Hi, the firms that build monitoring systems for high-voltage yards want a driverless wheeled robot that they can buy complete, load with their own software and sell on. It follows paved paths, aims a zoom camera and a thermal camera at gauges, switches and joints, and goes back to its dock by itself. We'd build 100 a year. They'll pay about 30,000 dollars, so parts and labour must stay under 15,000. We're a sheet-metal and machine shop; our mill takes ten tools a job, and there's 10,000 dollars for tooling in all.

It has to get through a 750 mm gate, stay within 1.2 m long and 1.4 m high, weigh under 110 kg, and turn round on a 1.3 m path. I want 1 m/s at least, 10 degree ramps (parking on them too), and 70 mm clear underneath. The cameras must look from 900 mm up or higher, go round and round without ever unwinding, and reach from 25 degrees below level to 80 above. Aim must hold within 50 mm at 10 m. Customers bring camera modules of up to 0.5 kg each, with four M3 on 32 x 40. People will lean on it, so allow 150 N down on one camera housing, and 7 N m of twist on either aiming axis with the power off.

It lives outdoors, so IP55. Plan on a 36 V supply, 250 W on average and 5 hours between charges. The existing dock has three sprung contacts one above the other, 22 mm apart, the middle one 260 mm off the ground, and they stick out 60 mm. There are people in these yards: it must see what it's driving at, have a stop button anyone can hit, and when it's backing up, stop within 20 mm of touching something.

# The design

**Turning on a narrow path**

The 1.3 m path settles the steering. With steered front wheels on a wheelbase near 0.5 m and 30 degrees of lock, the rear axle's centre runs on a radius of 0.5 / tan 30 = 0.87 m, which is already too wide. So I drive the two sides at different speeds and turn on the spot. That scrubs the tyres, and torque must cover it. At the 110 kg limit a wheel carries 270 N on average. The ground can't ask more than the tyre's grip: 0.8 x 270 x 0.125 = 27 N m.

Each wheel gets a 200 W servo motor of 0.64 N m and a 30:1 gearbox: 0.64 x 30 x 0.9 = 17 N m continuous and 40 peak, which is the gearbox's limit. A spot turn can ask more than the 17; how long the motors bear that must be worked out. A 10 degree ramp takes 187 N, or 6 N m a wheel. At 3,000 rpm the 250 mm tyre runs at 1.3 m/s. Spring brakes hold 0.7 x 30 = 21 N m a wheel, 670 N in all.

The motors stand upright on right-angle gearboxes. A straight unit would need about 200 mm from the side plate inwards, and two of them don't fit into the 372 mm between the plates. The gearbox carries no wheel load: the axle runs in two 6204 bearings, 34 mm apart, in a turned housing. In a skid turn the tyre's side force puts 27 / 0.034 = 800 N on them, and the wheel's load up to 270 x 58 / 34 = 460 more, against a static rating of 6.6 kN. The housing's 96 mm flange has a flat 36 mm below its centre, because the full circle would cut into the tub's floor.

The rims are sand cast in A356 and turned. The inner flange is a separate 5 mm ring on five M6, so the tyre slides on without levers.

**A tub that stays dry**

The chassis is a welded tub in 5052: 4 mm side plates, 3 mm troughs for the drives, and an 8 mm top frame that takes everything above. Steel of the same gauge would weigh nearly three times as much, and with roughly 30 kg of sheet in the robot that breaks the mass limit. The battery, 16.5 kg, sits low between the axles on a tray that comes out below. It holds 36 V x 47 Ah = 1,692 Wh.

The shells are laser-cut and rolled 2 mm sheet, welded and powder coated. Hands will find their edges, and powder alone leaves those sharp, so they are rounded before coating. Moulded shells would look softer, but a mould for an 832 x 600 mm cover would swallow the tooling money. The lower shell screws to posts on the side plates. The upper one drops over guiding lips on two inner decks, with 0.8 mm of play a side.

The hatches and the middle deck close on EPDM foam. Spacers or standoffs set the gap, 3 mm squeezed to 2, so nobody has to judge a screw's torque. Each wheel housing seals on a 2 mm O-ring in a 1.5 mm deep gland, a squeeze of 25%.

**Getting the cameras up, and keeping them aimed**

A telescopic mast would see further, but it adds a drive, sliding seals and sway, and 900 mm doesn't need it. A fixed 90 x 5 tube in 6061 on a 15 mm foot puts the tilt axis at 1,035 mm. Head and pedestal weigh about 18 kg, centred some 570 mm above the foot, so a 1 g jolt gives 100 N m, or 4 MPa in the tube. The weld at the foot sees more, since the foot bends too. I estimate 30 MPa per g there, still to be tested.

Pan and tilt each get the same drive: a 30 W motor, a 2.25:1 belt and a single-start worm on a 60-tooth bronze wheel. Rated torque is 0.095 x 2.25 x 60 x 0.38 = 4.9 N m, taken as 4.8, with 7 peak. The moving pods, about 7 kg, would have to hang 70 mm off their axis to use the rated torque. A planetary gearbox would be more efficient but needs a brake to hold aim. The worm's lead angle is 3.6 degrees, under the friction angle of about 5.7, so it holds by itself. Encoders sit on the output shafts, after the gears.

Pan turns endlessly, so its wiring goes through a slip ring. Tilt moves only 120 degrees, and there a free spiral of cable round the shaft does the job for less money.

The head housing and side covers are sand cast in A356. Milled from solid, the housing alone would start as an 11 kg block. In each cover one dowel sits in a round hole and the other in a slot, so a small error in pitch can't stop assembly. The slot wants a 3 mm cutter, so the four bosses over the pan motor in the right cover are lowered with the 14 mm end mill already loaded, which saves a tool. Both camera tubes are cut from one 6063 extrusion. The modules sit on sleds with the 32 x 40 pattern.

With 150 N on one pod, the tilt shaft's 22 mm stub, bored 13, sees 11 N m, or about 15 MPa at its key seat: 45 with the notch, where 303 yields at about 200. The nearer tilt bearing takes about 310 N of its 6.6 kN static rating.

**People, and the dock**

A laser scanner, nine ultrasonic sensors and a downward sensor for holes look ahead; three more ultrasonic sensors look back, and three look out from each flank. A stop button on each flank and a rubber contact edge across the tail all open a safety relay that cuts the drives and closes the brakes. The robot backs at 0.1 m/s. The edge switches after 5 mm, and 80 ms of delay plus braking adds 9.

Three nickel-plated copper strips match the dock. The edge stands 27 mm behind them, so the dock's 60 mm contacts reach over it with 33 to spare.

**Assembly and service**

Weld and coat the tub, lower in four bench-built drives, then fit wheels, lower shell, decks, column, electronics and upper shell. The head is built and leak-tested on the bench. It comes down on two dowels while a plug mates by itself, and four long M8 are driven through holes in the pedestal's cap. Fuses and most of the electronics are reached through a rear door. The battery needs the robot on blocks and a jack under the tray, which is the price of keeping it low.

**Check against the brief**

- Size: met. 1,006 mm long; 650 wide over the two stop buttons; 1,222 high with the sunshields at their highest in the tilt range.
- Mass: to be weighed. The estimate is 87.5 to 100.5 kg as drawn; the stronger tilt drive, the larger battery and the added guards at the tail come on top.
- Turning: met if it turns about the middle between its axles, where the ends of the contact edge sweep a 1,125 mm circle. The contact edges that the tail's corners still need make it 2 x (461 + 80 + 40) = 1,162: the distance to a corner's centre, its radius and the edge's depth. How far the turn drifts is to be tested. Spot turns must be slow and kept to mapped places. A map shows no people, so each flank has three ultrasonic sensors, on a second controller. Whether they notice a leg right beside the shell is to be tested.
- Speed and clearance: met, 1.3 m/s and 83 mm.
- Ramps: climbing and parking met. An emergency stop at full speed downhill is to be tested, because the head is high and forward. The motion controller must cap downhill speed, at a value worked out from the measured centre of gravity. If that comes out under 1 m/s, the speed asked for is missed downhill.
- View: met. The lenses stand at 1,027 mm with the cameras level and at 965 looking 30 degrees down; pan is endless and tilt runs from -30 to +90. Looking back and down, the aerials can stand in the picture.
- Aim: to be tested. Gear play is 0.06 mm at 30 mm radius, which is 20 mm at 10 m on each axis and 28 with both. Play in the keys and sway on the tyres come on top.
- Camera modules: met for 0.5 kg each: even 127 mm ahead of the axis, two ask 1.2 N m of the tilt drive's 4.8.
- Leaning, 150 N: met over the tilt axis, on the sums above. On a sunshield's front tip, 168 mm ahead of the axis and 82 above it, the lever grows to 187 mm when the cameras look 26 degrees down. That twists the tilt drive with 150 x 0.187 = 28 N m, far more than the 7 it is sized for: missed there. The tilt worm, its bearings and its wheel must be sized for 28, which may take a bigger head, and then tested. Twist, 7 N m: the worm holds it on paper; creep under vibration is to be tested.
- IP55: to be tested. The filtered fan openings in the door are the weak spot: their louvres are listed without a rating, and must be bought to IP55.
- Running time: met with a new battery. It turns for home at 25%, so 5 h takes 5 x 250 / 0.75 = 1,667 Wh. The 1,692 Wh last 1,692 / 250 = 6.8 h to empty and 5.1 h to that point; 40 Ah would be 2.5 kg lighter, but give only 4.3 h. Cold or age that leaves 80% of its charge cuts that 5.1 to 4.1 h, so the battery must grow; what they really take must still be checked.
- Dock: met, with strips 22 mm apart and the middle one 260 mm up.
- Backing stop: 14 mm on paper where the contact edge reaches, to be tested. The edge is 430 mm wide and 30 high; at the corners and above it only the ultrasonic sensors guard the tail, so a touch there is missed. Things under 171 mm high can pass below the edge to the tub or the tyres, missed too: a lower edge must catch them down to the 70 mm that must stay clear, and what to do about lower things must be agreed with the client. Contact edges must go round the corners, and sprung plates on the same safety relay must cover the tail above, no deeper than the edge and open at the strips, sensors and door fittings. Their stopping distance is to be tested too.
- Stop button: one on each flank. With a single one, someone on the other side would have to walk round. But they sit 462 mm up, and ISO 13850 recommends at least 600: missed there, so they must move up.
- Seeing ahead: to be tested on site.
- Price and tooling: not costed. Sheet shells, simple patterns, four equal wheel drives and two equal head drives serve it, though the head's two stop being equal once tilt gets its stronger worm. Parts, labour, patterns and the extrusion die must be priced, and each milling job's tools counted against the ten.

The model that follows doesn't have the stronger tilt drive yet, nor the contact edges round the tail's corners and lower down, the sprung plates above, the higher stop buttons, the larger battery and the IP55 louvres. All of these hold up its release.

design.py (build123d, millimetres) builds the pieces and their assembly, and ends with product, the parts list, where each made piece names the folder of its shop programs. Part 1 of 6:

FILE: design.py
"""Substation inspection robot: a skid-steered carrier in welded sheet shells, with a pan-tilt head for two cameras.

x is forward and y to the left. Chassis and shells are built in the robot's frame, the head about its tilt axis,
a pod along its line of sight, and round pieces along z.
"""

import functools
import math

from build123d import *


# ---------------------------------------------------------------- wheels and shells
TYRE_D, TYRE_W, RIM_D = 250, 62, 200
AXLE_X, AXLE_Z, ARCH_R = 243, TYRE_D / 2, 135
SPOKES, WINDOW_R, WINDOW_AT = 5, 40, 90
TREAD_BLOCKS, TREAD_DEPTH = 60, 2.5

SKIN = 2
UPPER_REAR, UPPER_FRONT, UPPER_HALF, UPPER_CORNER = -470, 362, 300, 70
STEP = 10  # the lower shell stands this far outside the upper one
LOWER_REAR, COLLAR_X, LOWER_HALF, LOWER_CORNER = UPPER_REAR - STEP, UPPER_FRONT + STEP, UPPER_HALF + STEP, UPPER_CORNER + STEP
HEM_Z, LEDGE_Z, STRIP, STRIP_SQUEEZE, STRIP_LAP = 162, 375, 10, 3, 12
EAVE_Z, DECK_Z, DECK_FLAT, DECK_BEND = 635, 648, 200, 200
NOSE_X, NOSE_Z, NOSE_ANGLE = 480, 307, 18
CHIN_Z, CHIN_ANGLE = 232, 55
BLOCK_HALF, LUG = 84, 6
RECESS_R, RECESS_Z, RECESS_BACK, RECESS_FOOT = 39, 317, 402, 185
BROW_R, BROW_Z, BROW_ANGLE = 72, 477, 6
SCANNER_X, SCANNER_R, SCANNER_Z = 419, 52, 383
SEAM = 0.4  # gap between sheets that meet
SHELL_HOLE = 5.5  # for M4, with room for the scatter of welded shells
SHELL_GAP, LIP, LIP_ANGLE = 0.8, 14, 20  # play a side, which the walls spring in as they are screwed tight, and the lips that guide the shells down
LEAD_IN = 0.8  # chamfer at the mouths of milled seats

POST_R, POST_ANGLES, POST_D = 147, (19, 90, 161), 12
TAIL_POST = (-388, 262)
LOW_ROW_Z, LOW_ROW = 412, (-358, -121, 121, 259)
HIGH_ROW_Z, HIGH_ROW, FRONT_ROW = 495, (-265, -40, 182), (-220, -128, 128, 220)
COLLAR_SCREW_Y = 222
BLOCK_SPOTS = ((381, 363), (462, 324))
BROW_SCREW_X, BROW_SCREW_Z = 375, (544, 632)
NOSE_SONAR_Z, NOSE_SONARS = 266, (-215, -93, 93, 215)
UPPER_SONAR_Z, UPPER_SONARS, BROW_SONAR_Z = 557, (-212, -94, 94, 212), 600
FLANK_SONAR_Z, FLANK_SONARS = 543, (-330, -60, 210)
SONAR_HOLE, PANEL_HOLE = 19, 22.5  # the panel hole is that of IEC 60947-5-1
BUTTON_Z, STOP_X, BEACON_X, BUTTON_PLATE = 462, 32, 84, (92, 36, 1.5)
AERIAL_X, AERIAL_Y, AERIAL_L, MICROPHONE_X, DOME_AT, BULKHEAD = -343, 118, 375, -275, (-325, 167), 16
PIT_BOLT, PIT_AT, PIT_ANGLE, PIT_ARM = (445, 250), (447, 164), 22, 4  # the beam meets the ground 610 ahead of the front axle

# hatches: a door at the rear, a cover at each end of the tub, and the battery's tray below
DOOR_SIZE, DOOR_Z, END_SIZE, END_Z, TRAY_SIZE, TRAY = (440, 242), 511, (356, 260), 226, (372, 366), 4
FOAM, FOAM_GAP, FOAM_BAND, SPACER_D, SPACER_HOLE = 3, 2, 18, 12, 11.5  # standoffs or spacers keep the gap when the screws are tight

# the door's fans, main switch, service port and brake release, and the charging strips below it
FAN_Y, FAN_Z, FAN, FAN_PITCH, MAIN_SWITCH_Y = 130, 565, 80, 71.5, 45
CHARGE_Z, CHARGE_BLOCK, CHARGE_STRIP, CHARGE_PITCH, CHARGE_STUD = 260, (210, 84, 12), (160, 14, 5), 22, 55
STUD_SLEEVE, STUD_WASHER = 8, 1

# what guards the rear as it backs on to the dock: a sonar in the middle and one in each corner, and a contact edge below the strips
REAR_SONAR_Z, REAR_SONAR_SPLAY = 325, 25
EDGE_Z, EDGE, EDGE_RAIL, EDGE_WALL, EDGE_SCREWS, EDGE_PORT, EDGE_LEAD_Y = 186, (430, 30, 40), 8, 2.5, (-195, -65, 65, 195), 8, 130

# ---------------------------------------------------------------- chassis
TUB_HALF, TUB, SIDE_PLATE, PLATE = 186, 3, 4, 2
TUB_END, SUMP_X, SUMP_Z, BELLY_Z, BELLY_RING = 297, 190, 88, 150, 12
FRAME, FRAME_X, FRAME_Y, FRAME_RAIL = 8, 312, 210, 176
BEAM_X, BEAM_W, END_BAR_X, WEB_X, WEB_H = 176, 32, 303, 164, 60
MID_Z = LEDGE_Z
MID_UNDER = MID_Z - PLATE
FRAME_Z = MID_UNDER - FOAM_GAP - FRAME
SHELF_RISE, SHELF_REAR, SHELF_WINDOW = 100, -400, (94, 224)
SHELF_Z = MID_Z + SHELF_RISE + PLATE
RAIL_SCREW_Y, FOOT_Y = 200, 62
BATTERY, BATTERY_PAD, PAD_SQUEEZE, SEAT = (310, 278, 171), 4, 1.2, 10
BATTERY_POLES, POLE = ((120, -12), (120, 12)), 12  # in one keyed socket
BATTERY_SIGNALS, SIGNAL_D = {"enable": (120, 45), "data": (120, -45)}, 16  # two keyed M12 sockets
BATTERY_Z = BELLY_Z + BATTERY_PAD - PAD_SQUEEZE
STRAP_X, STRAP_W, STRAP, STRAP_SCREW_Y = 80, 30, 2, 151
GROMMET_HOLE, SEALING_WASHER = 28, 1
HOLD_AT, HOLD = (348, 207), (76, 30)  # a hand-hold at each end of each side plate
CATCH_X, CATCH_LUG, CATCH = 65, (20, 16, 12), (46, 3)  # turn-buttons under the battery's tray, between the tyres and clear of them however they are turned

# wheel drive, measured outward from the side plate's inner face
HOUSING_FLANGE_D, HOUSING_FLANGE, HOUSING_FLAT, HOUSING_D, HOUSING_L = 96, 16, 36, 58, 46
HOUSING_PCD, HOUSING_HOLE = 80, HOUSING_D + 0.3
O_RING, FACE_GLAND_W, GLAND_PLATE, GLAND_RELIEF = (62, 2), 2.7, 1.5, 0.2  # a face seal between flange and side plate, squeezed by a quarter in a gland of this width and depth
WHEEL_BEARING, INNER_BEARING, OUTER_BEARING = (20, 47, 14), -12, 22
WHEEL_SEAL = (30, 47, 7)
AXLE_D, AXLE_IN, AXLE_OUT, SLIP = 18, -88, 69, 0.03
KEY, WHEEL_KEY, LONG_KEY, SHORT_KEY = (6, 6, 3.5, 2.8), (8, 7, 4, 3.3), 25, 16  # DIN 6885 A for shafts to 22 and to 30: width, height, depth in shaft and in hub
HUB_KEY_AT, GEAR_KEY_AT = 53, -50
HUB_D, HUB_SEAT, HUB_FLANGE, HUB_END, SPIGOT_D, HUB_CAP = 70, 60, 10, 70, 32, 4
HUB_NOSE = OUTER_BEARING + WHEEL_BEARING[2]
WHEEL_PCD, RIM_DISC, RIM_IN, RIM_OUT, RIM_LIP = 52, 8, 26, 80, 6
BEAD_R, BARREL_R, VALVE_HOLE = 89, 85, 11.3  # the seat is that of a 7 inch tyre, the hole that of a TR412 valve
RIM_RING, RIM_PCD, RIM_RIB = 5, 164, 15  # the inner flange is screwed on after the tyre
GEARBOX, GEARBOX_FLANGE, GEARBOX_IN, GEAR_RATIO = 60, 8, -88, 30
MOTOR_AT, MOTOR_RISE, MOTOR_L, MOTOR_PCD, MOTOR_PILOT, MOTOR_SHAFT = -56, 100, 118, 70, 50, 14

# ---------------------------------------------------------------- pedestal and head
PAN_X, TILT_Z, PAN_POSE, TILT_POSE = 183, 1035, 200, 4
PEDESTAL_R, PEDESTAL_Z, CAP, CAP_CHAMFER, NECK_D = 113, 838, 18, 14, 106
PEDESTAL_GAP, DECK_HOLE, RING_R, RING, CAP_ROOF, RING_SEAL = 3, 210, 108, 20, 8, (4.5, 8)
WALL_SCREW_ANGLE, WALL_SCREW_Z, NUT_BAR = -18, (675, 735), (12, 4)
HEAD_R, HEAD_DROP, HEAD_FOOT, HEAD_CORNER, HEAD_HALF = 86, 187, 74, 28, 45.5
SLOT_HALF, SLOT_DROP = 16, 25
COVER, COVER_EDGE, GASKET, GASKET_GAP = 11, 5, 1, 0.8
HEAD_FOAM, HEAD_GAP = 2, 1.3  # the gaskets of side covers and lamp hood, and the spacers that set their squeeze
COVER_Y = HEAD_HALF + HEAD_GAP
COVER_SPOTS = ((0, 76), (-76, -12), (76, -12), (-73, -105), (73, -105), (0, -180))
BOARD_SPOTS = [(x, z) for x in (-19, 19) for z in (-111, -140)]
TYPE_PLATE = (46, 37, 1)
POD_W, POD_H, POD_CORNER, POD_IN = 105, 124, 18, 95
POD_Y = POD_IN + POD_W / 2
TUBE_REAR, TUBE_FRONT, FRONT_CAP, REAR_CAP, PANE = -78, 98, 28, 53, 3
REAR_ROWS = ((0, 0, 0, 0), (10, 0.3, 0.3, 0.5), (20, 0.7, 0.7, 1.3), (31, 1.6, 1.5, 3.4), (42, 4, 3.3, 9.5), (49, 9, 7.5, 19), (REAR_CAP, 15, 12, 29))  # length; narrower at the sides, top and bottom
CAP_AT = TUBE_FRONT + GASKET_GAP
PANE_AT = CAP_AT + FRONT_CAP
LENS_Y, RING_D, GERMANIUM_D, WIPER_AT, WIPER_L, FACE_SCREW_Y = -8, 54, 44, (-33, -33), 65, 48
SHIELD, SHIELD_RISE, SHIELD_OUT, SHIELD_TOP, SHIELD_HEM, SHIELD_KNEE = 1.5, 18, 62, 40, -20, 50
SHIELD_REAR, SHIELD_FRONT, SHIELD_RAKE = -122, 168, 14
LAMP_BASE, LAMP_HALF, LAMP_LENS = 3, 57, (84, 24, 3)
LAMP_SIDE = ((89, 96), (85, 134), (71, 147), (-78, 127), (-89, 113), (-90, 96))
LAMP_Z = LAMP_SIDE[0][1] - HEAD_GAP - LAMP_BASE
LAMP_ROUND, LAMP_DRAFT, LAMP_BEVEL = 8, 4, (20, 18)
NECK_W, NECK_L, NECK_HUB, NECK_FOOT, NECK_PLATE = 28, 32, 22, 48, 6

# inside of pedestal and head
COLUMN_D, COLUMN_WALL, COLUMN_FOOT, COLUMN_HEAD, COLUMN_PORT_Z, COLUMN_PORT_D = 90, 5, 15, 12, 540, 24
CAP_POST, PAN_BASE, BASE_PCD, POST_PCD, SHAFT_PCD, BASE_ARM, ACCESS_D = 90, 12, 184, 150, 60, 22, 14
PAN_Z = PEDESTAL_Z - CAP_ROOF - CAP_POST  # top of the pan base; shaft and hub are measured from here
BASE_Z = PAN_Z - PAN_BASE
PAN_BEARING, LOWER_BEARING, UPPER_BEARING, PAN_SEAL = (40, 68, 15), 27, 79, (50, 68, 8)
PAN_HUB_D, PAN_HUB_FOOT, PAN_SPIGOT, PAN_HUB_PCD, PAN_HUB_RIM = 80, 12, 66, 91, 101
V_RING, NECK_GAP, UPSTAND = (100, 5.5), 1, 1.5  # the seal lies on top of the cap, between its upstand and the neck's collar
PAN_HUB_FLANGE = TILT_Z - HEAD_DROP - PEDESTAL_Z - V_RING[1]
PAN_HUB_TOP = TILT_Z - HEAD_DROP - PAN_Z
PAN_PILOT, SLIP_RING_PCD, SHAFT_D, SHAFT_BORE = 46, 35, 28, 14
BASE_DOWEL, BASE_DOWEL_AT, BASE_SLEEVE, BASE_SLEEVE_SUNK = 8, (72, -68), (14, 80), 4  # the dowels stand unevenly, so the head goes on one way only
LINK_DROP, LINK_PITCH, LINK_FLANGE, LINK_BODY, LINK_GAP, BRIDGE = 25, 61, (68, 14, 2), (50, 13), 10, (26, 4)  # plug and socket that mate as the head comes down
HEAD_WALL, HEAD_FLOOR, WEB_HALF, WEB_DROP, CHEEK, PAD, BOSS_R, DRAFT = 5, 8.5, 4, 150, 22, 2, 7, 1.2  # the floor stays as cast, 4 below the pan belt
CAST_FILLET, RIB, FLOOR_BOSS = 2.5, 7.5, (20, 12)  # the boss of the lowest cover screw: width, and height above the foot
DOWEL_SPOTS, DOWEL_SLOT = ((-77, -58), (77, -58)), (5, 4 + SLIP)  # length and width of the slot for the second dowel, in each cover and worm carrier
SLOT_SEAL, TILT_SEAL, TILT_BEARING, TILT_BEARING_Y = (30, 40, 5), (25, 40, 7), (25, 47, 12), 49
TILT_SHIM, POD_SHIM, COVER_SPACER = (37, 47, 2), (22, 30, 0.5), 7  # DIN 988: bore, outside, and the pack's nominal thickness
TILT_BORE, STUB_D, NECK_BORES, NECK_STEP, NECK_FLAT = 13, 22, (SLOT_SEAL[0], 32), -5, 15
COVER_WALL, COVER_SEAT, SLEEVE_D, SLEEVE = COVER_EDGE, 5.2, 60, 25
MODULE, TEETH, WORM_D, WORM_L, PRESSURE, BACKLASH = 1, 60, 16, 24, 20, 0.06
LEAD, CENTRES = math.pi * MODULE, (MODULE * TEETH + WORM_D) / 2
WHEEL_W, WHEEL_HUB, WHEEL_HUB_D, PAN_WORM_Z = 10, 8, 42, -162
WHEEL_MID = WHEEL_HUB + WHEEL_W / 2
PAN_WHEEL_AT = TILT_Z + PAN_WORM_Z - WHEEL_MID - PAN_Z
WORM_BEARING, LUG_R, CHEEK_IN, CHEEK_OUT, RETAINER = (8, 19, 6), 11.5, 20, 28, 3
WORM_SHIM = (13, 19, 1)  # DIN 988, under the bearing plate; the pack is chosen for 0 to 0.05 of preload, so the worm has no end play
CARRIER_FOOT, SPINE, SPINE_TOP = WEB_HALF + 1 - CENTRES, (-23, -10), -20
HEAD_MOTOR, HEAD_MOTOR_L, HEAD_MOTOR_AT, HEAD_MOTOR_PITCH = 42, 55, (-45.3, -11), 31  # NEMA 17 face
TENSION = 2  # travel of the motor in its slots
SMALL_PULLEY, LARGE_PULLEY, PULLEY_AT, BELT_W = 9.7, 22.4, 33.5, 6  # GT2, 16 and 36 teeth
ENCODER_D, ENCODER_W, ENCODER_GAP, READER, PAN_READER_ANGLE = 44, 4, 0.5, (24, 18, 8), 12
PAN_RING_BORE, RING_PRESS = 25, 0.04  # the rings' H7 bores are pressed on s6 seats; pan's is the smaller, so that the wheel passes over its seat
READER_X, READER_BLOCK = ENCODER_D / 2 + ENCODER_GAP + READER[0] / 2, (24, 14, 20)
PAN_READER_Z = PAN_WORM_Z + (WHEEL_W + ENCODER_W + READER[2]) / 2  # the face it hangs from
LOOP_OUT, LOOP_IN, LOOP_CLIP_Z, LOOP_PILLAR = 58, 30, -44, 35  # the leads' slack turn round the tilt shaft: its first and last radius, and the clip from which it starts
LOOP_CLIP = (9, 1, 9, 10)  # bore, strip, width, and from the eye to the screw
LOOP_Y = -WEB_HALF - LOOP_PILLAR - LOOP_CLIP[1] - LOOP_CLIP[0] / 2
FLANGE_D, FLANGE, FLANGE_HUB_D, FLANGE_L, FLANGE_PCD, FLANGE_SPIGOT, SPIGOT_L = 76, 8, 44, 22, 60, 34, 2
CORD, GLAND_W, GLAND_DEPTH = 1.5, 2, 1.2
POD_WALL, POD_PAD, POD_SCREW, SLED, SLED_TOP, APERTURE = 2.5, 6, (41, 50), 3, -38, 50
SHIELD_SPOTS = [(x, z) for x in (-24, 24) for z in (-55, 75)]
CAMERA_SPOTS = [(x, z) for x in (-16, 16) for z in (40, 80)]
SLED_SPOTS, SLED_LEDGE, SLED_SCREW_SEAT = [(x, z) for x in (-43, 43) for z in (-50, 55)], 40, 7.5
SPINDLE_D, SERVO_EARS, WIPER_HUB = 6, (-8.5, 19.5), (12, 2)
LEAF, LEAF_W, LEAF_KNEE, LEAF_RISE, LEAF_PRELOAD, HOOK_WRAP = 0.4, 5, 8.5, 30, 7, 220  # the arm is a leaf spring, bent 7 degrees further than it sits: 1 N on the blade
BLADE_L, BLADE, BLADE_SPINE, BLADE_PIN, BLADE_PIN_Z = 48, (3, 3.5), 0.8, 3.2, 6.6
LAMP_WALL, LENS_WALL, LENS_SEAT, SINK_X, SINK, LAMP_PORT = 4, 7.5, 4.6, 63, (10, 78, 30), 8
LEDS, LED_PITCH, LED_Y, COLLIMATOR = 6, 12, 2, (11.5, 7)
BOARD, BOARD_CORNER, POWER_BOARD, HEAD_BOARD, LAMP_BOARD, HEAD_BOARD_Z, BOARD_PILLAR = 1.6, 2, (150, 100), (110, 60), (78, 26), -136, 30

PITCH = {2: 0.4, 3: 0.5, 4: 0.7, 5: 0.8, 6: 1, 8: 1.25}
CLEAR = {2: 2.4, 3: 3.4, 4: 4.5, 5: 5.5, 6: 6.6, 8: 9}
CLINCH_HOLE, STANDOFF_HOLE = {3: 4.2, 4: 5.4}, 7.1
SIDES = (-1, 1)  # right, left
UP, DOWN, AHEAD, ASTERN = (0, 0, 1), (0, 0, -1), (1, 0, 0), (-1, 0, 0)
FLIP = Rot(180, 0, 0)
CUT, KEEP = Mode.SUBTRACT, Mode.INTERSECT


# ================================================================ features that many pieces share
def sin(angle):
    return math.sin(math.radians(angle))


def cos(angle):
    return math.cos(math.radians(angle))


def tan(angle):
    return math.tan(math.radians(angle))


def facing(origin, out, x=None):
    """A place whose z points out of the face."""
    return Location(Plane(origin, x or ((0, 1, 0) if abs(out[0]) > 0.9 else (1, 0, 0) if abs(out[0]) < 1e-6 else UP), out))


def on(z, spots):
    """Places on a level face."""
    return [Pos(x, y, z) for x, y in spots]


def sunk(places, depth):
    return [place * Pos(0, 0, -depth) for place in places]


def behind(places, depth):
    """The same places on the far face of a wall."""
    return [place * FLIP for place in sunk(places, depth)]


def within(frames, places):
    return [frame * place for frame in frames for place in places]


def around(diameter, count=4, first=45):
    return [(diameter / 2 * cos(a), diameter / 2 * sin(a)) for a in (first + k * 360 / count for k in range(count))]


def corners(x, y):
    return [(i * x, j * y) for i in SIDES for j in SIDES]


def outline(*points):
    """A polygon; a third number rounds that corner."""
    with BuildSketch() as sketch:
        Polygon(*[p[:2] for p in points], align=None)
        for x, y, radius in (p for p in points if len(p) > 2):
            fillet(sketch.vertices().sort_by_distance((x, y, 0))[0], radius)
    return sketch.sketch


def rectangle(x0, x1, y0, y1, radius=0):
    with BuildSketch() as sketch:
        with Locations(((x0 + x1) / 2, (y0 + y1) / 2)):
            RectangleRounded(abs(x1 - x0), abs(y1 - y0), radius) if radius else Rectangle(abs(x1 - x0), abs(y1 - y0))
    return sketch.sketch


def centred(width, height, radius=0):
    return rectangle(-width / 2, width / 2, -height / 2, height / 2, radius)


def discs(diameter, *spots):
    with BuildSketch() as sketch:
        with Locations(*(spots or [(0, 0)])):
            Circle(diameter / 2)
    return sketch.sketch


def oblong(length, width, at=(0, 0), angle=0):
    with BuildSketch() as sketch:
        with Locations(at):
            SlotOverall(length, width, rotation=angle)
    return sketch.sketch


def hexagon(flats):
    with BuildSketch() as sketch:
        RegularPolygon(flats / 2, 6, major_radius=False)
    return sketch.sketch


def folded(middle, thick, radius=None):
    """The section of a bent sheet, from the corners of its middle line and the inside radius."""
    line = [Vector(*p) for p in middle]
    ways = [(b - a).normalized() for a, b in zip(line, line[1:])]
    faces = []
    for side in SIDES:
        points = []
        for k, p in enumerate(line):
            a, b = ways[max(k - 1, 0)], ways[min(k, len(ways) - 1)]
            q = p + Vector(-a.Y - b.Y, a.X + b.X) * (side * thick / 2 / (1 + a.dot(b)))
            inside = a.cross(b).Z * side > 0
            points.append((q.X, q.Y) if k in (0, len(ways)) else (q.X, q.Y, (radius or thick) + (0 if inside else thick)))
        faces += points[::-side]
    return outline(*faces)


def slab(sketch, z0, z1, mode=Mode.ADD, taper=0):
    """Extrudes a plan (x, y) from z0 to z1."""
    extrude(Pos(0, 0, z0) * sketch, abs(z1 - z0), dir=(0, 0, z1 - z0), taper=taper, mode=mode)


def across(sketch, y0, y1, mode=Mode.ADD):
    """Extrudes a side view (x, z) from y0 to y1."""
    extrude(Plane.XZ.offset(-y0) * sketch, abs(y1 - y0), dir=(0, y1 - y0, 0), mode=mode)


def along(sketch, x0, x1, mode=Mode.ADD):
    """Extrudes a front view (y, z) from x0 to x1."""
    extrude(Plane.YZ.offset(x0) * sketch, abs(x1 - x0), dir=(x1 - x0, 0, 0), mode=mode)


def chamfered(profile):
    """The corners (r, z) of a turned section; a third number chamfers that corner."""
    points = []
    for k, p in enumerate(profile):
        for q in (profile[k - 1], profile[(k + 1) % len(profile)]) if len(p) > 2 else ():
            step = p[2] / math.dist(p[:2], q[:2])
            points.append((p[0] + (q[0] - p[0]) * step, p[1] + (q[1] - p[1]) * step))
        points += [p] if len(p) == 2 else []
    return points


def turn(profile, mode=Mode.ADD):
    revolve(Plane.XZ * outline(*chamfered(profile)), Axis.Z, mode=mode)


def holes(places, diameter, depth):
    with Locations(*places):
        Cylinder(diameter / 2, depth, align=(Align.CENTER, Align.CENTER, Align.MAX), mode=CUT)


def pierce(places, diameter, depth):
    """Holes through a wall that may be curved."""
    holes(sunk(places, -2), diameter, depth + 4)


def tapped(places, size, depth):
    """Blind threads, drilled three pitches deeper."""
    holes(sunk(places, -1), size, depth + 1)
    holes(places, size - PITCH[size], depth + 3 * PITCH[size])


def countersunk(places, size, depth):
    """Holes for screws to ISO 10642."""
    with Locations(*places):
        CounterSinkHole(CLEAR[size] / 2, 1.125 * size, depth, 90)


def lead_in(places, diameter, size=LEAD_IN):
    """Chamfers the mouths of bores."""
    with Locations(*places):
        Cone(diameter / 2 - size, diameter / 2 + size, 2 * size, align=(Align.CENTER, Align.CENTER, Align.MAX), mode=CUT)


def flange(edge, length, height, thick, lip=False):
    """A square flange on a sheet. edge: on the outer corner of the bend, x along it, y toward the sheet, z up the flange. A lip leans inward."""
    line = [(2 * thick + 1, thick / 2), (thick / 2, thick / 2), (thick / 2, height)] + [(thick / 2 + LIP * sin(LIP_ANGLE), height + LIP * cos(LIP_ANGLE))] * lip
    extrude(edge * (Plane.YZ * folded(line, thick)), length / 2, both=True)


def hatch_spots(size):
    """Twelve screws round a hatch, in the middle of its gasket."""
    x, y = ((side - FOAM_BAND) / 2 for side in size)
    return [(k * x / 2, side * y) for k in range(-2, 3) for side in SIDES] + [(side * x, 0) for side in SIDES]


def hatch_opening(size):
    return centred(*(side - 2 * FOAM_BAND for side in size), 4)


def hatch_shape(size, hole):
    return centred(*size, FOAM_BAND / 2) - discs(hole, *hatch_spots(size))


def open_hatch(place, size, wall):
    """Cuts a hatch's opening and the holes for its standoffs."""
    extrude(place * Pos(0, 0, -wall) * (hatch_opening(size) + discs(STANDOFF_HOLE, *hatch_spots(size))), wall, mode=CUT)


def hatch_gasket(size, hole):
    with BuildPart() as part:
        slab(hatch_shape(size, hole) - hatch_opening(size), 0, FOAM)
    return part.part


def keyway(radius, z0, z1, key=KEY):
    width, _, _, depth = key
    slab(rectangle(-width / 2, width / 2, 0, radius + depth), z0, z1, CUT)


def key_seat(radius, z, length, key=KEY):
    width, _, depth, _ = key
    across(oblong(length, width, (0, z), 90), radius - depth, radius + 1, CUT)


# ================================================================ where things stand
def slope_z(x):
    """The upper face of the sloping nose."""
    return NOSE_Z + (NOSE_X - x) * tan(NOSE_ANGLE)


def chin_z(x):
    """The inner face of the chin."""
    return CHIN_Z - (NOSE_X - SKIN - x) * tan(CHIN_ANGLE)


def flanks(half, spots):
    return [facing((x, side * half, z), (0, side, 0)) for side in SIDES for x, z in spots]


def radial(radius, z, angles):
    return [facing((radius * cos(a), radius * sin(a), z), (cos(a), sin(a), 0), UP) for a in angles]


POSTS = [(x + POST_R * cos(a), AXLE_Z + POST_R * sin(a)) for x in (-AXLE_X, AXLE_X) for a in POST_ANGLES]
POSTS[2] = TAIL_POST
POST_L = LOWER_HALF - SKIN - SHELL_GAP - TUB_HALF
SKIRT_SCREWS = flanks(LOWER_HALF, POSTS)
COLLAR_SCREWS = [facing((COLLAR_X, side * COLLAR_SCREW_Y, FRAME_Z + FRAME / 2), AHEAD) for side in SIDES]
BLOCK_SCREWS = flanks(BLOCK_HALF, BLOCK_SPOTS)
LOW_SCREWS = flanks(UPPER_HALF, [(x, LOW_ROW_Z) for x in LOW_ROW])
HIGH_SIDE_SCREWS, FRONT_SCREWS = flanks(UPPER_HALF, [(x, HIGH_ROW_Z) for x in HIGH_ROW]), [facing((UPPER_FRONT, y, HIGH_ROW_Z), AHEAD) for y in FRONT_ROW]
HIGH_SCREWS = HIGH_SIDE_SCREWS + FRONT_SCREWS
SHELF_WALL_HOLES = sunk(HIGH_SIDE_SCREWS, SKIN + SHELL_GAP) + sunk(FRONT_SCREWS, SKIN)  # the shell comes down a little ahead and is pushed back on the front flanges
BROW_SCREWS = flanks(BROW_R, [(BROW_SCREW_X, z) for z in BROW_SCREW_Z])
BRACKET_SCREWS = [facing((UPPER_FRONT + SKIN, y, 590 + z), AHEAD) for y, z in corners(45, 22)] + [facing((UPPER_FRONT + SKIN, side * 58, 440), AHEAD) for side in SIDES]
SCANNER_SCREWS = [facing((UPPER_FRONT, y, 500 + z), ASTERN) for y, z in corners(30, 25)]
SCANNER_PORT = facing((UPPER_FRONT + SKIN, 20, 585), AHEAD)
NOSE_EYES = [facing((NOSE_X, y, NOSE_SONAR_Z), AHEAD) for y in NOSE_SONARS]
UPPER_EYES = [facing((UPPER_FRONT, y, UPPER_SONAR_Z), AHEAD) for y in UPPER_SONARS]
FLANK_EYES = flanks(UPPER_HALF, [(x, FLANK_SONAR_Z) for x in FLANK_SONARS])  # right, then left
BROW_EYE = facing((NOSE_X, 0, BROW_SONAR_Z), AHEAD)
BUTTONS = [facing((x, -UPPER_HALF - BUTTON_PLATE[2], BUTTON_Z), (0, -1, 0)) for x in (STOP_X, BEACON_X)]
LEFT_STOP = facing((STOP_X, UPPER_HALF, BUTTON_Z), (0, 1, 0))  # alone, so it needs no plate
DOOR = facing((UPPER_REAR, 0, DOOR_Z), ASTERN, (0, -1, 0))
PANEL_SPOTS, FAN_CENTRES = ([(-side * y, FAN_Z - DOOR_Z) for side in SIDES] for y in (MAIN_SWITCH_Y, FAN_Y))
PANEL_SPOTS += [(0, FAN_Z - DOOR_Z)]
REAR_PANEL, FANS = (within([DOOR], on(FOAM_GAP + SKIN, spots)) for spots in (PANEL_SPOTS, FAN_CENTRES))
FAN_SPOTS = corners(FAN_PITCH / 2, FAN_PITCH / 2)
MASTS = on(DECK_Z, [(AERIAL_X, -AERIAL_Y), (AERIAL_X, AERIAL_Y), (MICROPHONE_X, -AERIAL_Y), DOME_AT])
CORNER_EYES = [Pos(LOWER_REAR + LOWER_CORNER, side * (LOWER_HALF - LOWER_CORNER), 0) * radial(LOWER_CORNER, REAR_SONAR_Z, (180 - side * REAR_SONAR_SPLAY,))[0] for side in SIDES]
REAR_EYES = [CORNER_EYES[0], facing((LOWER_REAR, 0, REAR_SONAR_Z), ASTERN), CORNER_EYES[1]]
BUMPER = facing((LOWER_REAR, 0, EDGE_Z), ASTERN)
EDGE_THREADS, EDGE_LEAD = behind(on(0, [(y, 0) for y in EDGE_SCREWS]), 0), BUMPER * Pos(EDGE_LEAD_Y, 0, 0)
CHARGER = facing((LOWER_REAR, 0, CHARGE_Z), ASTERN)
CHARGE_SPOTS = corners(CHARGE_BLOCK[0] / 2 - 10, CHARGE_BLOCK[1] / 2 - 12)
CHARGE_ROWS = (-CHARGE_PITCH, 0, CHARGE_PITCH)
STUD_SPOTS = [(side * CHARGE_STUD, y) for y in CHARGE_ROWS for side in SIDES]
PIT_PIVOT = facing((PIT_BOLT[0], RECESS_R - PIT_ARM, PIT_BOLT[1]), (0, -1, 0))
PIT = Pos(PIT_AT[0], 0, PIT_AT[1]) * Rot(0, PIT_ANGLE, 0)
PIT_SCREWS = [facing((x, RECESS_R, 6), (0, 1, 0)) for x in (-1, 17)]

PILLARS = on(MID_Z, [(x, side * RAIL_SCREW_Y) for x in (-END_BAR_X, 0, END_BAR_X) for side in SIDES])
DECK_SCREWS = on(MID_Z, corners(130, RAIL_SCREW_Y) + [(-END_BAR_X, side * FOOT_Y) for side in SIDES])
FOOT_SCREWS = on(MID_Z + COLUMN_FOOT, [(x, side * FOOT_Y) for x in (BEAM_X, END_BAR_X) for side in SIDES])
STRAP_SCREWS = on(BELLY_Z + SEAT + STRAP, corners(STRAP_X, STRAP_SCREW_Y))
FRAME_SPOTS = [(p.position.X, p.position.Y) for p in PILLARS + DECK_SCREWS + FOOT_SCREWS]
BELLY_THREADS = behind(on(BELLY_Z + FOAM_GAP, hatch_spots(TRAY_SIZE)), 0)
CATCHES = [Pos(x, side * (TUB_HALF + SIDE_PLATE + CATCH_LUG[1] / 2), BELLY_Z - TRAY - 1) * Rot(0, 0, -90 * side) for side in SIDES for x in (-CATCH_X, CATCH_X)]  # x toward the tray
ENDS = [facing((end * (TUB_END + TUB / 2), 0, END_Z), (end, 0, 0), (0, end, 0)) for end in (1, -1)]  # front, rear
MOTOR_Y = TUB_HALF + MOTOR_AT
BATTERY_PORT, REAR_PORT, NOSE_PORT, SHELF_PORT = (-120, 0), (-425, 0), (330, 150), (-150, 150)
MID_PORTS = on(MID_Z, corners(AXLE_X, MOTOR_Y) + [BATTERY_PORT, REAR_PORT] + [(NOSE_PORT[0], side * NOSE_PORT[1]) for side in SIDES])
SHELF_PORTS = on(SHELF_Z, [(x, side * y) for x, y in (SHELF_PORT, NOSE_PORT) for side in SIDES])

# cased units: length, width, height, the places of their mounting screws, and of the keyed sockets on top
row = lambda count, y=0: [(15 * (k - (count - 1) / 2), y) for k in range(count)]
UNITS = {"driver": ((118, 72, 30), [(-65, 0), (65, 0)], row(5)), "controller": ((130, 70, 35), [(-71, 0), (71, 0)], row(5, -10) + row(6, 10)),
         "inertial": ((40, 40, 22), [(-26, 0), (26, 0)], row(1)), "sonar": ((110, 50, 25), [(-61, 0), (61, 0)], row(7, -10) + row(7, 10)),
         "computer": ((190, 150, 58), corners(101, 50), row(7)), "radio": ((70, 130, 32), [(-41, 0), (41, 0)], row(4)),
         "switch": ((100, 70, 28), [(-56, 0), (56, 0)], row(5, -10) + row(4, 10))}
UNITS["flank sonar"] = UNITS["sonar"]
UNIT_EAR, SOCKET = 2, 5
DRIVER_Y, DRIVER_RISE = 45, 15
DRIVER_STUDS = [(side * DRIVER_Y, DRIVER_RISE + ear) for side in SIDES for ear, _ in UNITS["driver"][1]]
DRIVERS = [end * facing((side * way * DRIVER_Y, DRIVER_RISE, FOAM_GAP), DOWN, (0, 1, 0)) for end, way in zip(ENDS, (1, -1)) for side in SIDES]
SHELF_UNITS = {unit: Pos(x, y, SHELF_Z) for unit, (x, y) in {"computer": (-60, 0), "radio": (-75, -150), "switch": (-65, 150), "sonar": (-328, -140), "flank sonar": (150, -150), "controller": (-325, 152), "inertial": (-205, 150)}.items()}
SHELF_UNIT_SCREWS = [p for unit, place in SHELF_UNITS.items() for p in within([place], on(UNIT_EAR, UNITS[unit][1]))]
RAILS, RAIL_L = on(MID_Z, [(-235, 0), (-40, 0)]), 224
RAIL_HOLES = on(1, [(0, side * (RAIL_L / 2 - 7)) for side in SIDES])
RAIL_SCREWS = within(RAILS, RAIL_HOLES)
POWER = Pos(-345, 0, SHELF_Z - PLATE + 12) * Rot(0, 0, -90)
POWER_SPOTS = [(k * (POWER_BOARD[0] / 2 - 5), side * (POWER_BOARD[1] / 2 - 5)) for k in (-1, 0, 1) for side in SIDES]
POWER_SOCKETS = {"supply": (-66, 24), "relay": (-66, -24), "right fan": (-50, -42), "left fan": (-18, -42), "radio": (18, -42), "controller": (20, 42), "scanner": (66, -24), "head": (66, 24)}
HEAD_SOCKETS = {"slip ring": (0, -6), "pan motor": (42, -23), "tilt motor": (42, 2), "pan encoder": (36, 17), "tilt encoder": (30, -11), "pods": (-42, -12), "lamp": (-49, -25)}
LAMP_SOCKET, POD_SOCKET_SHIFT = (0, -8), 6

DRIVES = [facing((x, side * TUB_HALF, AXLE_Z), (0, side, 0), (-side, 0, 0)) for x in (AXLE_X, -AXLE_X) for side in SIDES]
HOUSING_SCREWS = on(SIDE_PLATE + SEALING_WASHER, around(HOUSING_PCD))
GEARBOX_SCREWS = behind(on(-HOUSING_FLANGE, corners(38, 12)), GEARBOX_FLANGE)
MOTOR = facing((0, MOTOR_RISE, MOTOR_AT), (0, 1, 0))
COUPLING_SCREW = facing((0, 12, -15), (0, 1, 0))  # on the motor's shaft
WHEEL_SPOTS = around(WHEEL_PCD, SPOKES, -90)
VALVE = facing((0, -BEAD_R, (RIM_IN + RIM_OUT) / 2), (0, -1, 0))  # between the beads, behind a window
RIM_BACK, RIB_SPOTS = RIM_IN + RIM_LIP, around(RIM_PCD, SPOKES, 90)

COLUMN = Pos(PAN_X, 0, 0)
MOUNT = COLUMN * Rot(0, 0, PAN_POSE)  # turned so that a driver passes between head and pods to the base screws
PAN = MOUNT * Pos(0, 0, PAN_Z)
BASE_SPOTS, POST_SPOTS = around(BASE_PCD), around(POST_PCD, 4, 0)
BASE_DOWEL_SPOTS = [(reach * cos(45), reach * sin(45)) for reach in BASE_DOWEL_AT]
LINK_Z, LINK_SPOTS = BASE_Z - LINK_DROP, [(side * LINK_PITCH / 2, 0) for side in SIDES]
BRIDGE_Z = LINK_Z - LINK_GAP - 2 * LINK_FLANGE[2]  # its top
WALL_SCREWS = [place for z in WALL_SCREW_Z for place in radial(PEDESTAL_R, z, (WALL_SCREW_ANGLE,))]
CHAMFER_SCREWS = [Rot(0, 0, 45 + 90 * k - PAN_POSE) * Pos(PEDESTAL_R - CAP_CHAMFER / 2, 0, -CAP_CHAMFER / 2) * Rot(0, 45, 0) for k in range(4)]
HEAD = Pos(PAN_X, 0, TILT_Z) * Rot(0, 0, PAN_POSE)
CRADLE = HEAD * Rot(0, -TILT_POSE, 0)
CHEEKS = [facing((0, 0, 0), (0, side, 0), (-side, 0, 0)) for side in SIDES]  # z along the tilt axis, outward; y up
COVERS = within([HEAD], sunk(CHEEKS, -COVER_Y))
GEARS = [facing((0, -CENTRES, PAN_WORM_Z), (0, -1, 0), ASTERN), facing((0, CENTRES, -CENTRES), (0, 1, 0), ASTERN)]  # pan, tilt; x along the worm
WORM_LINE = facing((0, 0, 0), AHEAD)
WORMS = [HEAD * gear * WORM_LINE * Rot(0, 0, turned) for gear, turned in zip(GEARS, (-90, TEETH * TILT_POSE))]
MOTOR_LINE = facing((0, *HEAD_MOTOR_AT), AHEAD)
CARRIER_SCREWS = on(SPINE_TOP, [(side * 13, sum(SPINE) / 2) for side in SIDES])
CARRIER_DOWEL_SPOTS = [(side * (CHEEK_IN + CHEEK_OUT) / 2, sum(SPINE) / 2) for side in SIDES]
CARRIER_DOWELS = on(CARRIER_FOOT, CARRIER_DOWEL_SPOTS)
HEAD_MOTOR_SCREWS = within([MOTOR_LINE], on(CHEEK_OUT, corners(HEAD_MOTOR_PITCH / 2, HEAD_MOTOR_PITCH / 2)))
RETAINER_SPOTS, RETAINER_EAR = [(-12, -13), (8, 10)], 3.5  # across the bearing from each other
READERS = [Rot(0, 0, PAN_READER_ANGLE) * Pos(READER_X, 0, PAN_READER_Z) * FLIP, CHEEKS[0] * Pos(READER_X, 0, CHEEK + PAD)]  # pan, tilt: each in the plane of its ring
READER_SCREWS = on(READER[2], [(1.5, -5), (8.5, -5)])
READER_BLOCK_AT = (40, WEB_HALF + 1 + READER_BLOCK[1] / 2, PAN_READER_Z + READER_BLOCK[2] / 2)
READER_BLOCK_SCREWS = [facing((READER_BLOCK_AT[0] + side * 6, WEB_HALF + 1 + READER_BLOCK[1], READER_BLOCK_AT[2] + 5), (0, 1, 0)) for side in SIDES]
BOARD_PILLARS = within(CHEEKS[1:], on(WEB_HALF, BOARD_SPOTS))
LOOP_POST = facing((-LOOP_OUT - 0.5 - LOOP_CLIP[3], -WEB_HALF, LOOP_CLIP_Z), (0, -1, 0))
PODS = [CRADLE * facing((0, side * POD_Y, 0), AHEAD) for side in SIDES]  # z along the line of sight, y up
POD_SPOTS = corners(*POD_SCREW)
SHIELD_POSTS = [facing((x, POD_H / 2, z), (0, 1, 0)) for x, z in SHIELD_SPOTS]
CAMERA_SCREWS = [facing((x, SLED_TOP - SLED, z), (0, -1, 0)) for x, z in CAMERA_SPOTS]
SLED_HOLES = [facing((x, -POD_H / 2, z), (0, -1, 0)) for x, z in SLED_SPOTS]
SLED_NUTS = behind(SLED_HOLES, POD_H / 2 + SLED_TOP)
WIPERS = within(PODS, [Pos(*WIPER_AT, CAP_AT)])
GLASS_AT, BLADE_MID = FRONT_CAP + PANE, WIPER_L - BLADE_L / 2
ARM_AT = GLASS_AT + 2.7
ARM_TOP = ARM_AT + LEAF + WIPER_HUB[1]
NECK_SPOTS = [(side * 11, 0) for side in SIDES]
HOOD_BOSS, HOOD_THREAD = (6, 13), 9  # a boss's half width and height
HOOD_SPOTS = [spot for x in (74, 25) for spot in corners(x, 51)]  # a driver passes beside the housing, before its covers go on
SINK_SPOTS = [(SINK_X, side * 15) for side in SIDES]
LAMP_FACE = facing((SINK_X + SINK[0] / 2, 0, LAMP_Z + LAMP_BASE + SINK[2] / 2 + 2), AHEAD)
LAMP_BOARD_SPOTS, LED_SPOTS = [(side * 34, -8.5) for side in SIDES], [(LED_PITCH * (k - (LEDS - 1) / 2), LED_Y) for k in range(LEDS)]
LENS_FACE = facing(((LAMP_SIDE[0][0] + LAMP_SIDE[1][0]) / 2, 0, (LAMP_SIDE[0][1] + LAMP_SIDE[1][1]) / 2 - 1), (LAMP_SIDE[1][1] - LAMP_SIDE[0][1], 0, LAMP_SIDE[0][0] - LAMP_SIDE[1][0]), (0, 1, 0))


# ================================================================ lower shell
def plan(grow, front=UPPER_FRONT):
    """The upper shell's outline seen from above, grown all round."""
    return rectangle(UPPER_REAR - grow, front + grow, -UPPER_HALF - grow, UPPER_HALF + grow, UPPER_CORNER + grow)


def trim_corners(front, first, height, beyond):
    """Trims both rolled front corners square to the sheet, from the angle `first` on, between height(angle) and the level `beyond`."""
    for side in SIDES:
        centre, sections = Vector(front - LOWER_CORNER, side * (LOWER_HALF - LOWER_CORNER)), []
        for angle in (first + (90 - first) * k / 8 for k in range(9)):
            near, far = (centre + Vector(sin(angle), side * cos(angle)) * (LOWER_CORNER + reach) for reach in (-6, 4))
            sections.append(Face(Wire.make_polygon([(p.X, p.Y, z) for p, z in ((near, height(angle)), (far, height(angle)), (far, beyond), (near, beyond))])))
        loft(sections, mode=CUT)


def make_skirt():
    start, bend, flat = COLLAR_X - LOWER_CORNER, NOSE_X - LOWER_CORNER, LOWER_HALF - LOWER_CORNER
    under = lambda x: slope_z(x) - SKIN / cos(NOSE_ANGLE)
    front = rectangle(NOSE_X - 6, NOSE_X + 4, -flat, flat)
    with BuildPart() as part:
        slab(plan(STEP, NOSE_X - STEP) - plan(STEP - SKIN, NOSE_X - STEP), HEM_Z, LEDGE_Z - SKIN)
        across(outline((start, under(start)), (bend, under(bend)), (bend, LEDGE_Z), (start, LEDGE_Z)), -LOWER_HALF, LOWER_HALF, CUT)
        trim_corners(NOSE_X, 0, lambda a: under(bend + LOWER_CORNER * sin(a)), LEDGE_Z)
        slab(front, under(NOSE_X), LEDGE_Z, CUT)
        trim_corners(NOSE_X, 18, lambda a: chin_z(bend + (LOWER_CORNER - SKIN) * sin(a)), 0)
        slab(front, 0, CHIN_Z, CUT)
        slab(rectangle(bend, NOSE_X, -RECESS_R - SKIN, RECESS_R + SKIN), 0, LEDGE_Z, CUT)
        across(discs(2 * ARCH_R, (-AXLE_X, AXLE_Z), (AXLE_X, AXLE_Z)), -LOWER_HALF, LOWER_HALF, CUT)
        pierce(SKIRT_SCREWS, SHELL_HOLE, SKIN)
        pierce(NOSE_EYES, SONAR_HOLE, SKIN)
        pierce(REAR_EYES, SONAR_HOLE, SKIN)
        pierce(within([BUMPER], sunk(EDGE_THREADS, -SKIN)), CLEAR[4], SKIN)
        pierce([EDGE_LEAD], EDGE_PORT, SKIN)
        pierce(within([CHARGER], on(0, CHARGE_SPOTS)), CLINCH_HOLE[4], SKIN)
        pierce(within([CHARGER], on(0, STUD_SPOTS)), 18, SKIN)
    return part.part


def make_ledge():
    with BuildPart() as part:
        slab(plan(STEP) - plan(-1), LEDGE_Z - SKIN, LEDGE_Z)
    return part.part


def make_collar():
    bend, flat = COLLAR_X - LOWER_CORNER, LOWER_HALF - LOWER_CORNER
    with BuildPart() as part:
        slab((plan(STEP) - plan(STEP - SKIN)) & rectangle(bend, NOSE_X, -LOWER_HALF, LOWER_HALF), NOSE_Z, LEDGE_Z - SKIN)
        trim_corners(COLLAR_X, 0, lambda a: slope_z(bend + (LOWER_CORNER - SKIN / 2) * sin(a)), 0)
        slab(rectangle(bend, NOSE_X, -flat, flat), 0, slope_z(COLLAR_X - SKIN / 2), CUT)
        pierce(COLLAR_SCREWS, SHELL_HOLE, SKIN)
    return part.part


def slanted(shape, origin, angle):
    """The face that a plan casts straight up on a plane that falls forward at that angle."""
    plane = Plane(origin, (cos(angle), 0, -sin(angle)), (sin(angle), 0, cos(angle)))
    return Solid.extrude(shape.face(), (0, 0, 1000)).intersect(Face.make_rect(2000, 2000, plane)).faces()[0], plane.z_dir

def make_nose_slope():
    shape = (plan(STEP, NOSE_X - STEP) - plan(STEP - SKIN / 2)) & rectangle(COLLAR_X - LOWER_CORNER + 1, NOSE_X, -LOWER_HALF, LOWER_HALF)
    shape -= rectangle(RECESS_BACK - SKIN - 1, NOSE_X, -RECESS_R - SKIN, RECESS_R + SKIN)
    face, up = slanted(shape, (NOSE_X, 0, NOSE_Z), NOSE_ANGLE)
    with BuildPart() as part:
        extrude(face, SKIN, dir=-up)
    return part.part


CHIN = Pos(NOSE_X - SKIN, 0, CHIN_Z) * Rot(0, -CHIN_ANGLE, 0) * Pos(0, 0, -SKIN / 2)


def make_chin():
    """The left plate, lying flat; turned over, it is the right one."""
    foot = NOSE_X - SKIN - (CHIN_Z - HEM_Z) / tan(CHIN_ANGLE)
    shape = plan(STEP - SKIN, NOSE_X - STEP) & rectangle(foot, NOSE_X, RECESS_R + SKIN, LOWER_HALF)
    face, _ = slanted(shape, (NOSE_X - SKIN, 0, CHIN_Z), -CHIN_ANGLE)
    with BuildPart() as part:
        extrude(CHIN.inverse() * face, SKIN, dir=DOWN)
    return part.part


def arch(radius):
    return discs(2 * radius, (0, RECESS_Z)) + rectangle(-radius, radius, RECESS_FOOT, RECESS_Z)


def make_recess():
    with BuildPart() as part:
        along(arch(RECESS_R + SKIN) - arch(RECESS_R), RECESS_BACK, NOSE_X)
        across(outline((NOSE_X, CHIN_Z), (NOSE_X, HEM_Z), (NOSE_X - (CHIN_Z - HEM_Z) / tan(CHIN_ANGLE), HEM_Z)), -BLOCK_HALF, BLOCK_HALF, CUT)
        holes([PIT_PIVOT], CLEAR[8], PIT_ARM + SKIN)
    return part.part


def make_recess_back():
    with BuildPart() as part:
        along(arch(RECESS_R + SKIN), RECESS_BACK - SKIN, RECESS_BACK)
    return part.part


def make_nose_lug():
    """Stands on the slope inside the nose block and takes its screws"""
    rear, front, top = COLLAR_X + 1, NOSE_X - 8, LEDGE_Z - 5
    with BuildPart() as part:
        across(outline((rear, slope_z(rear)), (front, slope_z(front)), (front, 335, 4), (rear + 20, top, 4), (rear, top)), -LUG / 2, LUG / 2)
        holes([facing((x, LUG / 2, z), (0, 1, 0)) for x, z in BLOCK_SPOTS], 4, LUG)
    return part.part


def make_nose_block():
    rear, front, half = COLLAR_X + SEAM, NOSE_X - 2 * SKIN - 1, BLOCK_HALF - 2 * SKIN - 1
    foot = slope_z(NOSE_X - SKIN) + SEAM
    with BuildPart() as part:
        slab(rectangle(rear, front, -half, half), LEDGE_Z - SKIN, LEDGE_Z)
        flange(facing((NOSE_X, 0, LEDGE_Z), DOWN, (0, -1, 0)), 2 * half, LEDGE_Z - foot, SKIN)
        along(rectangle(-BLOCK_HALF, BLOCK_HALF, foot, LEDGE_Z - 3 * SKIN), NOSE_X - SKIN, NOSE_X)
        for side in SIDES:
            flange(facing(((rear + front) / 2, side * BLOCK_HALF, LEDGE_Z), DOWN, (side, 0, 0)), front - rear, 4 * SKIN, SKIN)
            edge = NOSE_X - SKIN - SEAM
            across(outline((rear, LEDGE_Z - 3 * SKIN), (edge, LEDGE_Z - 3 * SKIN), (edge, slope_z(edge) + SEAM), (rear, slope_z(rear) + SEAM)), side * (BLOCK_HALF - SKIN), side * BLOCK_HALF)
        along(arch(RECESS_R + SKIN + SEAM), front, NOSE_X, CUT)
        pierce(BLOCK_SCREWS, SHELL_HOLE, SKIN)
    return part.part


DECK_FLANGE, FLANGE_Y = (LOW_ROW[0] - 25, LOW_ROW[-1] + 20), UPPER_HALF - SKIN - SHELL_GAP


def make_seam_strip():
    """Stuck to the middle deck, it lies over the gap to the ledge; the upper wall stands in it."""
    with BuildPart() as part:
        slab(plan(STEP - 2) - plan(-STRIP_LAP) - rectangle(UPPER_FRONT, NOSE_X, -BROW_R, BROW_R) - rectangle(*DECK_FLANGE, -FLANGE_Y, FLANGE_Y), LEDGE_Z, LEDGE_Z + STRIP)
    return part.part


def make_pit_arm():
    """Its heel lies on the recess's back, so it cannot turn on its bolt"""
    (x, z), heel = PIT_AT, RECESS_BACK + 0.1
    with BuildPart() as part:
        across(outline((heel, PIT_BOLT[1] + 14, 2), (PIT_BOLT[0] + 14, PIT_BOLT[1] + 14, 12), (x + 16, z + 45), (x + 28, z - 10, 6), (x - 26, z + 6, 6), (x - 24, z + 45, 6), (heel, z + 45, 2)), RECESS_R - PIT_ARM, RECESS_R)
        holes([PIT_PIVOT], CLEAR[8], PIT_ARM)
        holes(within([PIT], PIT_SCREWS), CLEAR[4], PIT_ARM)
    return part.part


def make_charging_block():
    """Insulator of the three strips that meet the dock's sprung contacts"""
    length, width, thick = CHARGE_BLOCK
    with BuildPart() as part:
        slab(centred(length, width, 8), 0, thick)
        for y in CHARGE_ROWS:
            slab(oblong(CHARGE_STRIP[0] + 0.5, CHARGE_STRIP[1] + 0.5, (0, y)), thick + 1 - CHARGE_STRIP[2], thick, CUT)
        holes(on(thick, CHARGE_SPOTS), CLEAR[4], thick)
        holes(on(thick, STUD_SPOTS), STUD_SLEEVE + 0.1, thick)
    return part.part


def make_charging_strip():
    length, width, thick = CHARGE_STRIP
    with BuildPart() as part:
        slab(oblong(length, width), -thick, 0)
        countersunk(on(0, [(side * CHARGE_STUD, 0) for side in SIDES]), 4, thick)
    return part.part


# ================================================================ upper shell
def deck_section():
    drop = SKIN / 2
    eave = EAVE_Z - drop - (DECK_Z - EAVE_Z) * STEP / (UPPER_HALF - DECK_FLAT)
    return folded([(-LOWER_HALF, eave), (-DECK_FLAT, DECK_Z - drop), (DECK_FLAT, DECK_Z - drop), (LOWER_HALF, eave)], SKIN, DECK_BEND)


def make_deck():
    with BuildPart() as part:
        along(deck_section(), UPPER_REAR, UPPER_FRONT)
        slab(plan(0), EAVE_Z - STEP, DECK_Z, KEEP)
        holes([Pos(PAN_X, 0, DECK_Z)], DECK_HOLE, SKIN)
        holes(MASTS, BULKHEAD + 0.5, SKIN)
    return part.part


def make_upper_wall():
    with BuildPart() as part:
        slab(plan(0) - plan(-SKIN), LEDGE_Z + STRIP - STRIP_SQUEEZE, DECK_Z - SKIN)
        along(deck_section(), UPPER_REAR, UPPER_FRONT, CUT)
        add(part.solids().sort_by(SortBy.VOLUME)[-1], mode=Mode.REPLACE)
        slab(rectangle(0, NOSE_X, -SEAM / 2, SEAM / 2), 0, DECK_Z, CUT)  # the welded seam, behind the scanner
        pierce(LOW_SCREWS + HIGH_SCREWS, SHELL_HOLE, SKIN)
        pierce(UPPER_EYES + FLANK_EYES, SONAR_HOLE, SKIN)
        pierce(BUTTONS + [LEFT_STOP], PANEL_HOLE, 2 * SKIN)
        pierce(BRACKET_SCREWS, CLINCH_HOLE[4], 2 * SKIN)
        pierce(SCANNER_SCREWS, 12, SKIN)
        pierce([SCANNER_PORT], GROMMET_HOLE, 2 * SKIN)
        open_hatch(DOOR, DOOR_SIZE, SKIN)
    return part.part


def make_door():
    with BuildPart() as part:
        slab(hatch_shape(DOOR_SIZE, CLEAR[4]), 0, SKIN)
        holes(on(SKIN, PANEL_SPOTS), PANEL_HOLE, SKIN)
        holes(on(SKIN, FAN_CENTRES), FAN - 4, SKIN)
        holes(within(on(SKIN, FAN_CENTRES), on(0, FAN_SPOTS)), CLEAR[4], SKIN)
    return part.part


def make_door_gasket():
    return hatch_gasket(DOOR_SIZE, STANDOFF_HOLE)


def rolled_ring(radius, z0, z1):
    """A rolled ring, open by its welding gap."""
    with BuildPart() as part:
        slab(discs(2 * radius) - discs(2 * (radius - SKIN)) - rectangle(-radius - 1, 0, -SEAM / 2, SEAM / 2), z0, z1)
    return part.part


def make_deck_ring():
    """Stands inside the pedestal's foot and keeps rain out of the deck's opening"""
    return rolled_ring(RING_R, DECK_Z, DECK_Z + RING)


def make_pedestal_seal():
    """Closes the gap between deck ring and pedestal"""
    width, height = RING_SEAL
    with BuildPart() as part:
        slab(discs(2 * (RING_R + width)) - discs(2 * RING_R), 0, height)
    return part.part


def make_button_plate():
    length, width, thick = BUTTON_PLATE
    with BuildPart() as part:
        slab(oblong(length, width), -thick, 0)
        holes(on(0, [(side * (BEACON_X - STOP_X) / 2, 0) for side in SIDES]), PANEL_HOLE, thick)
    return part.part
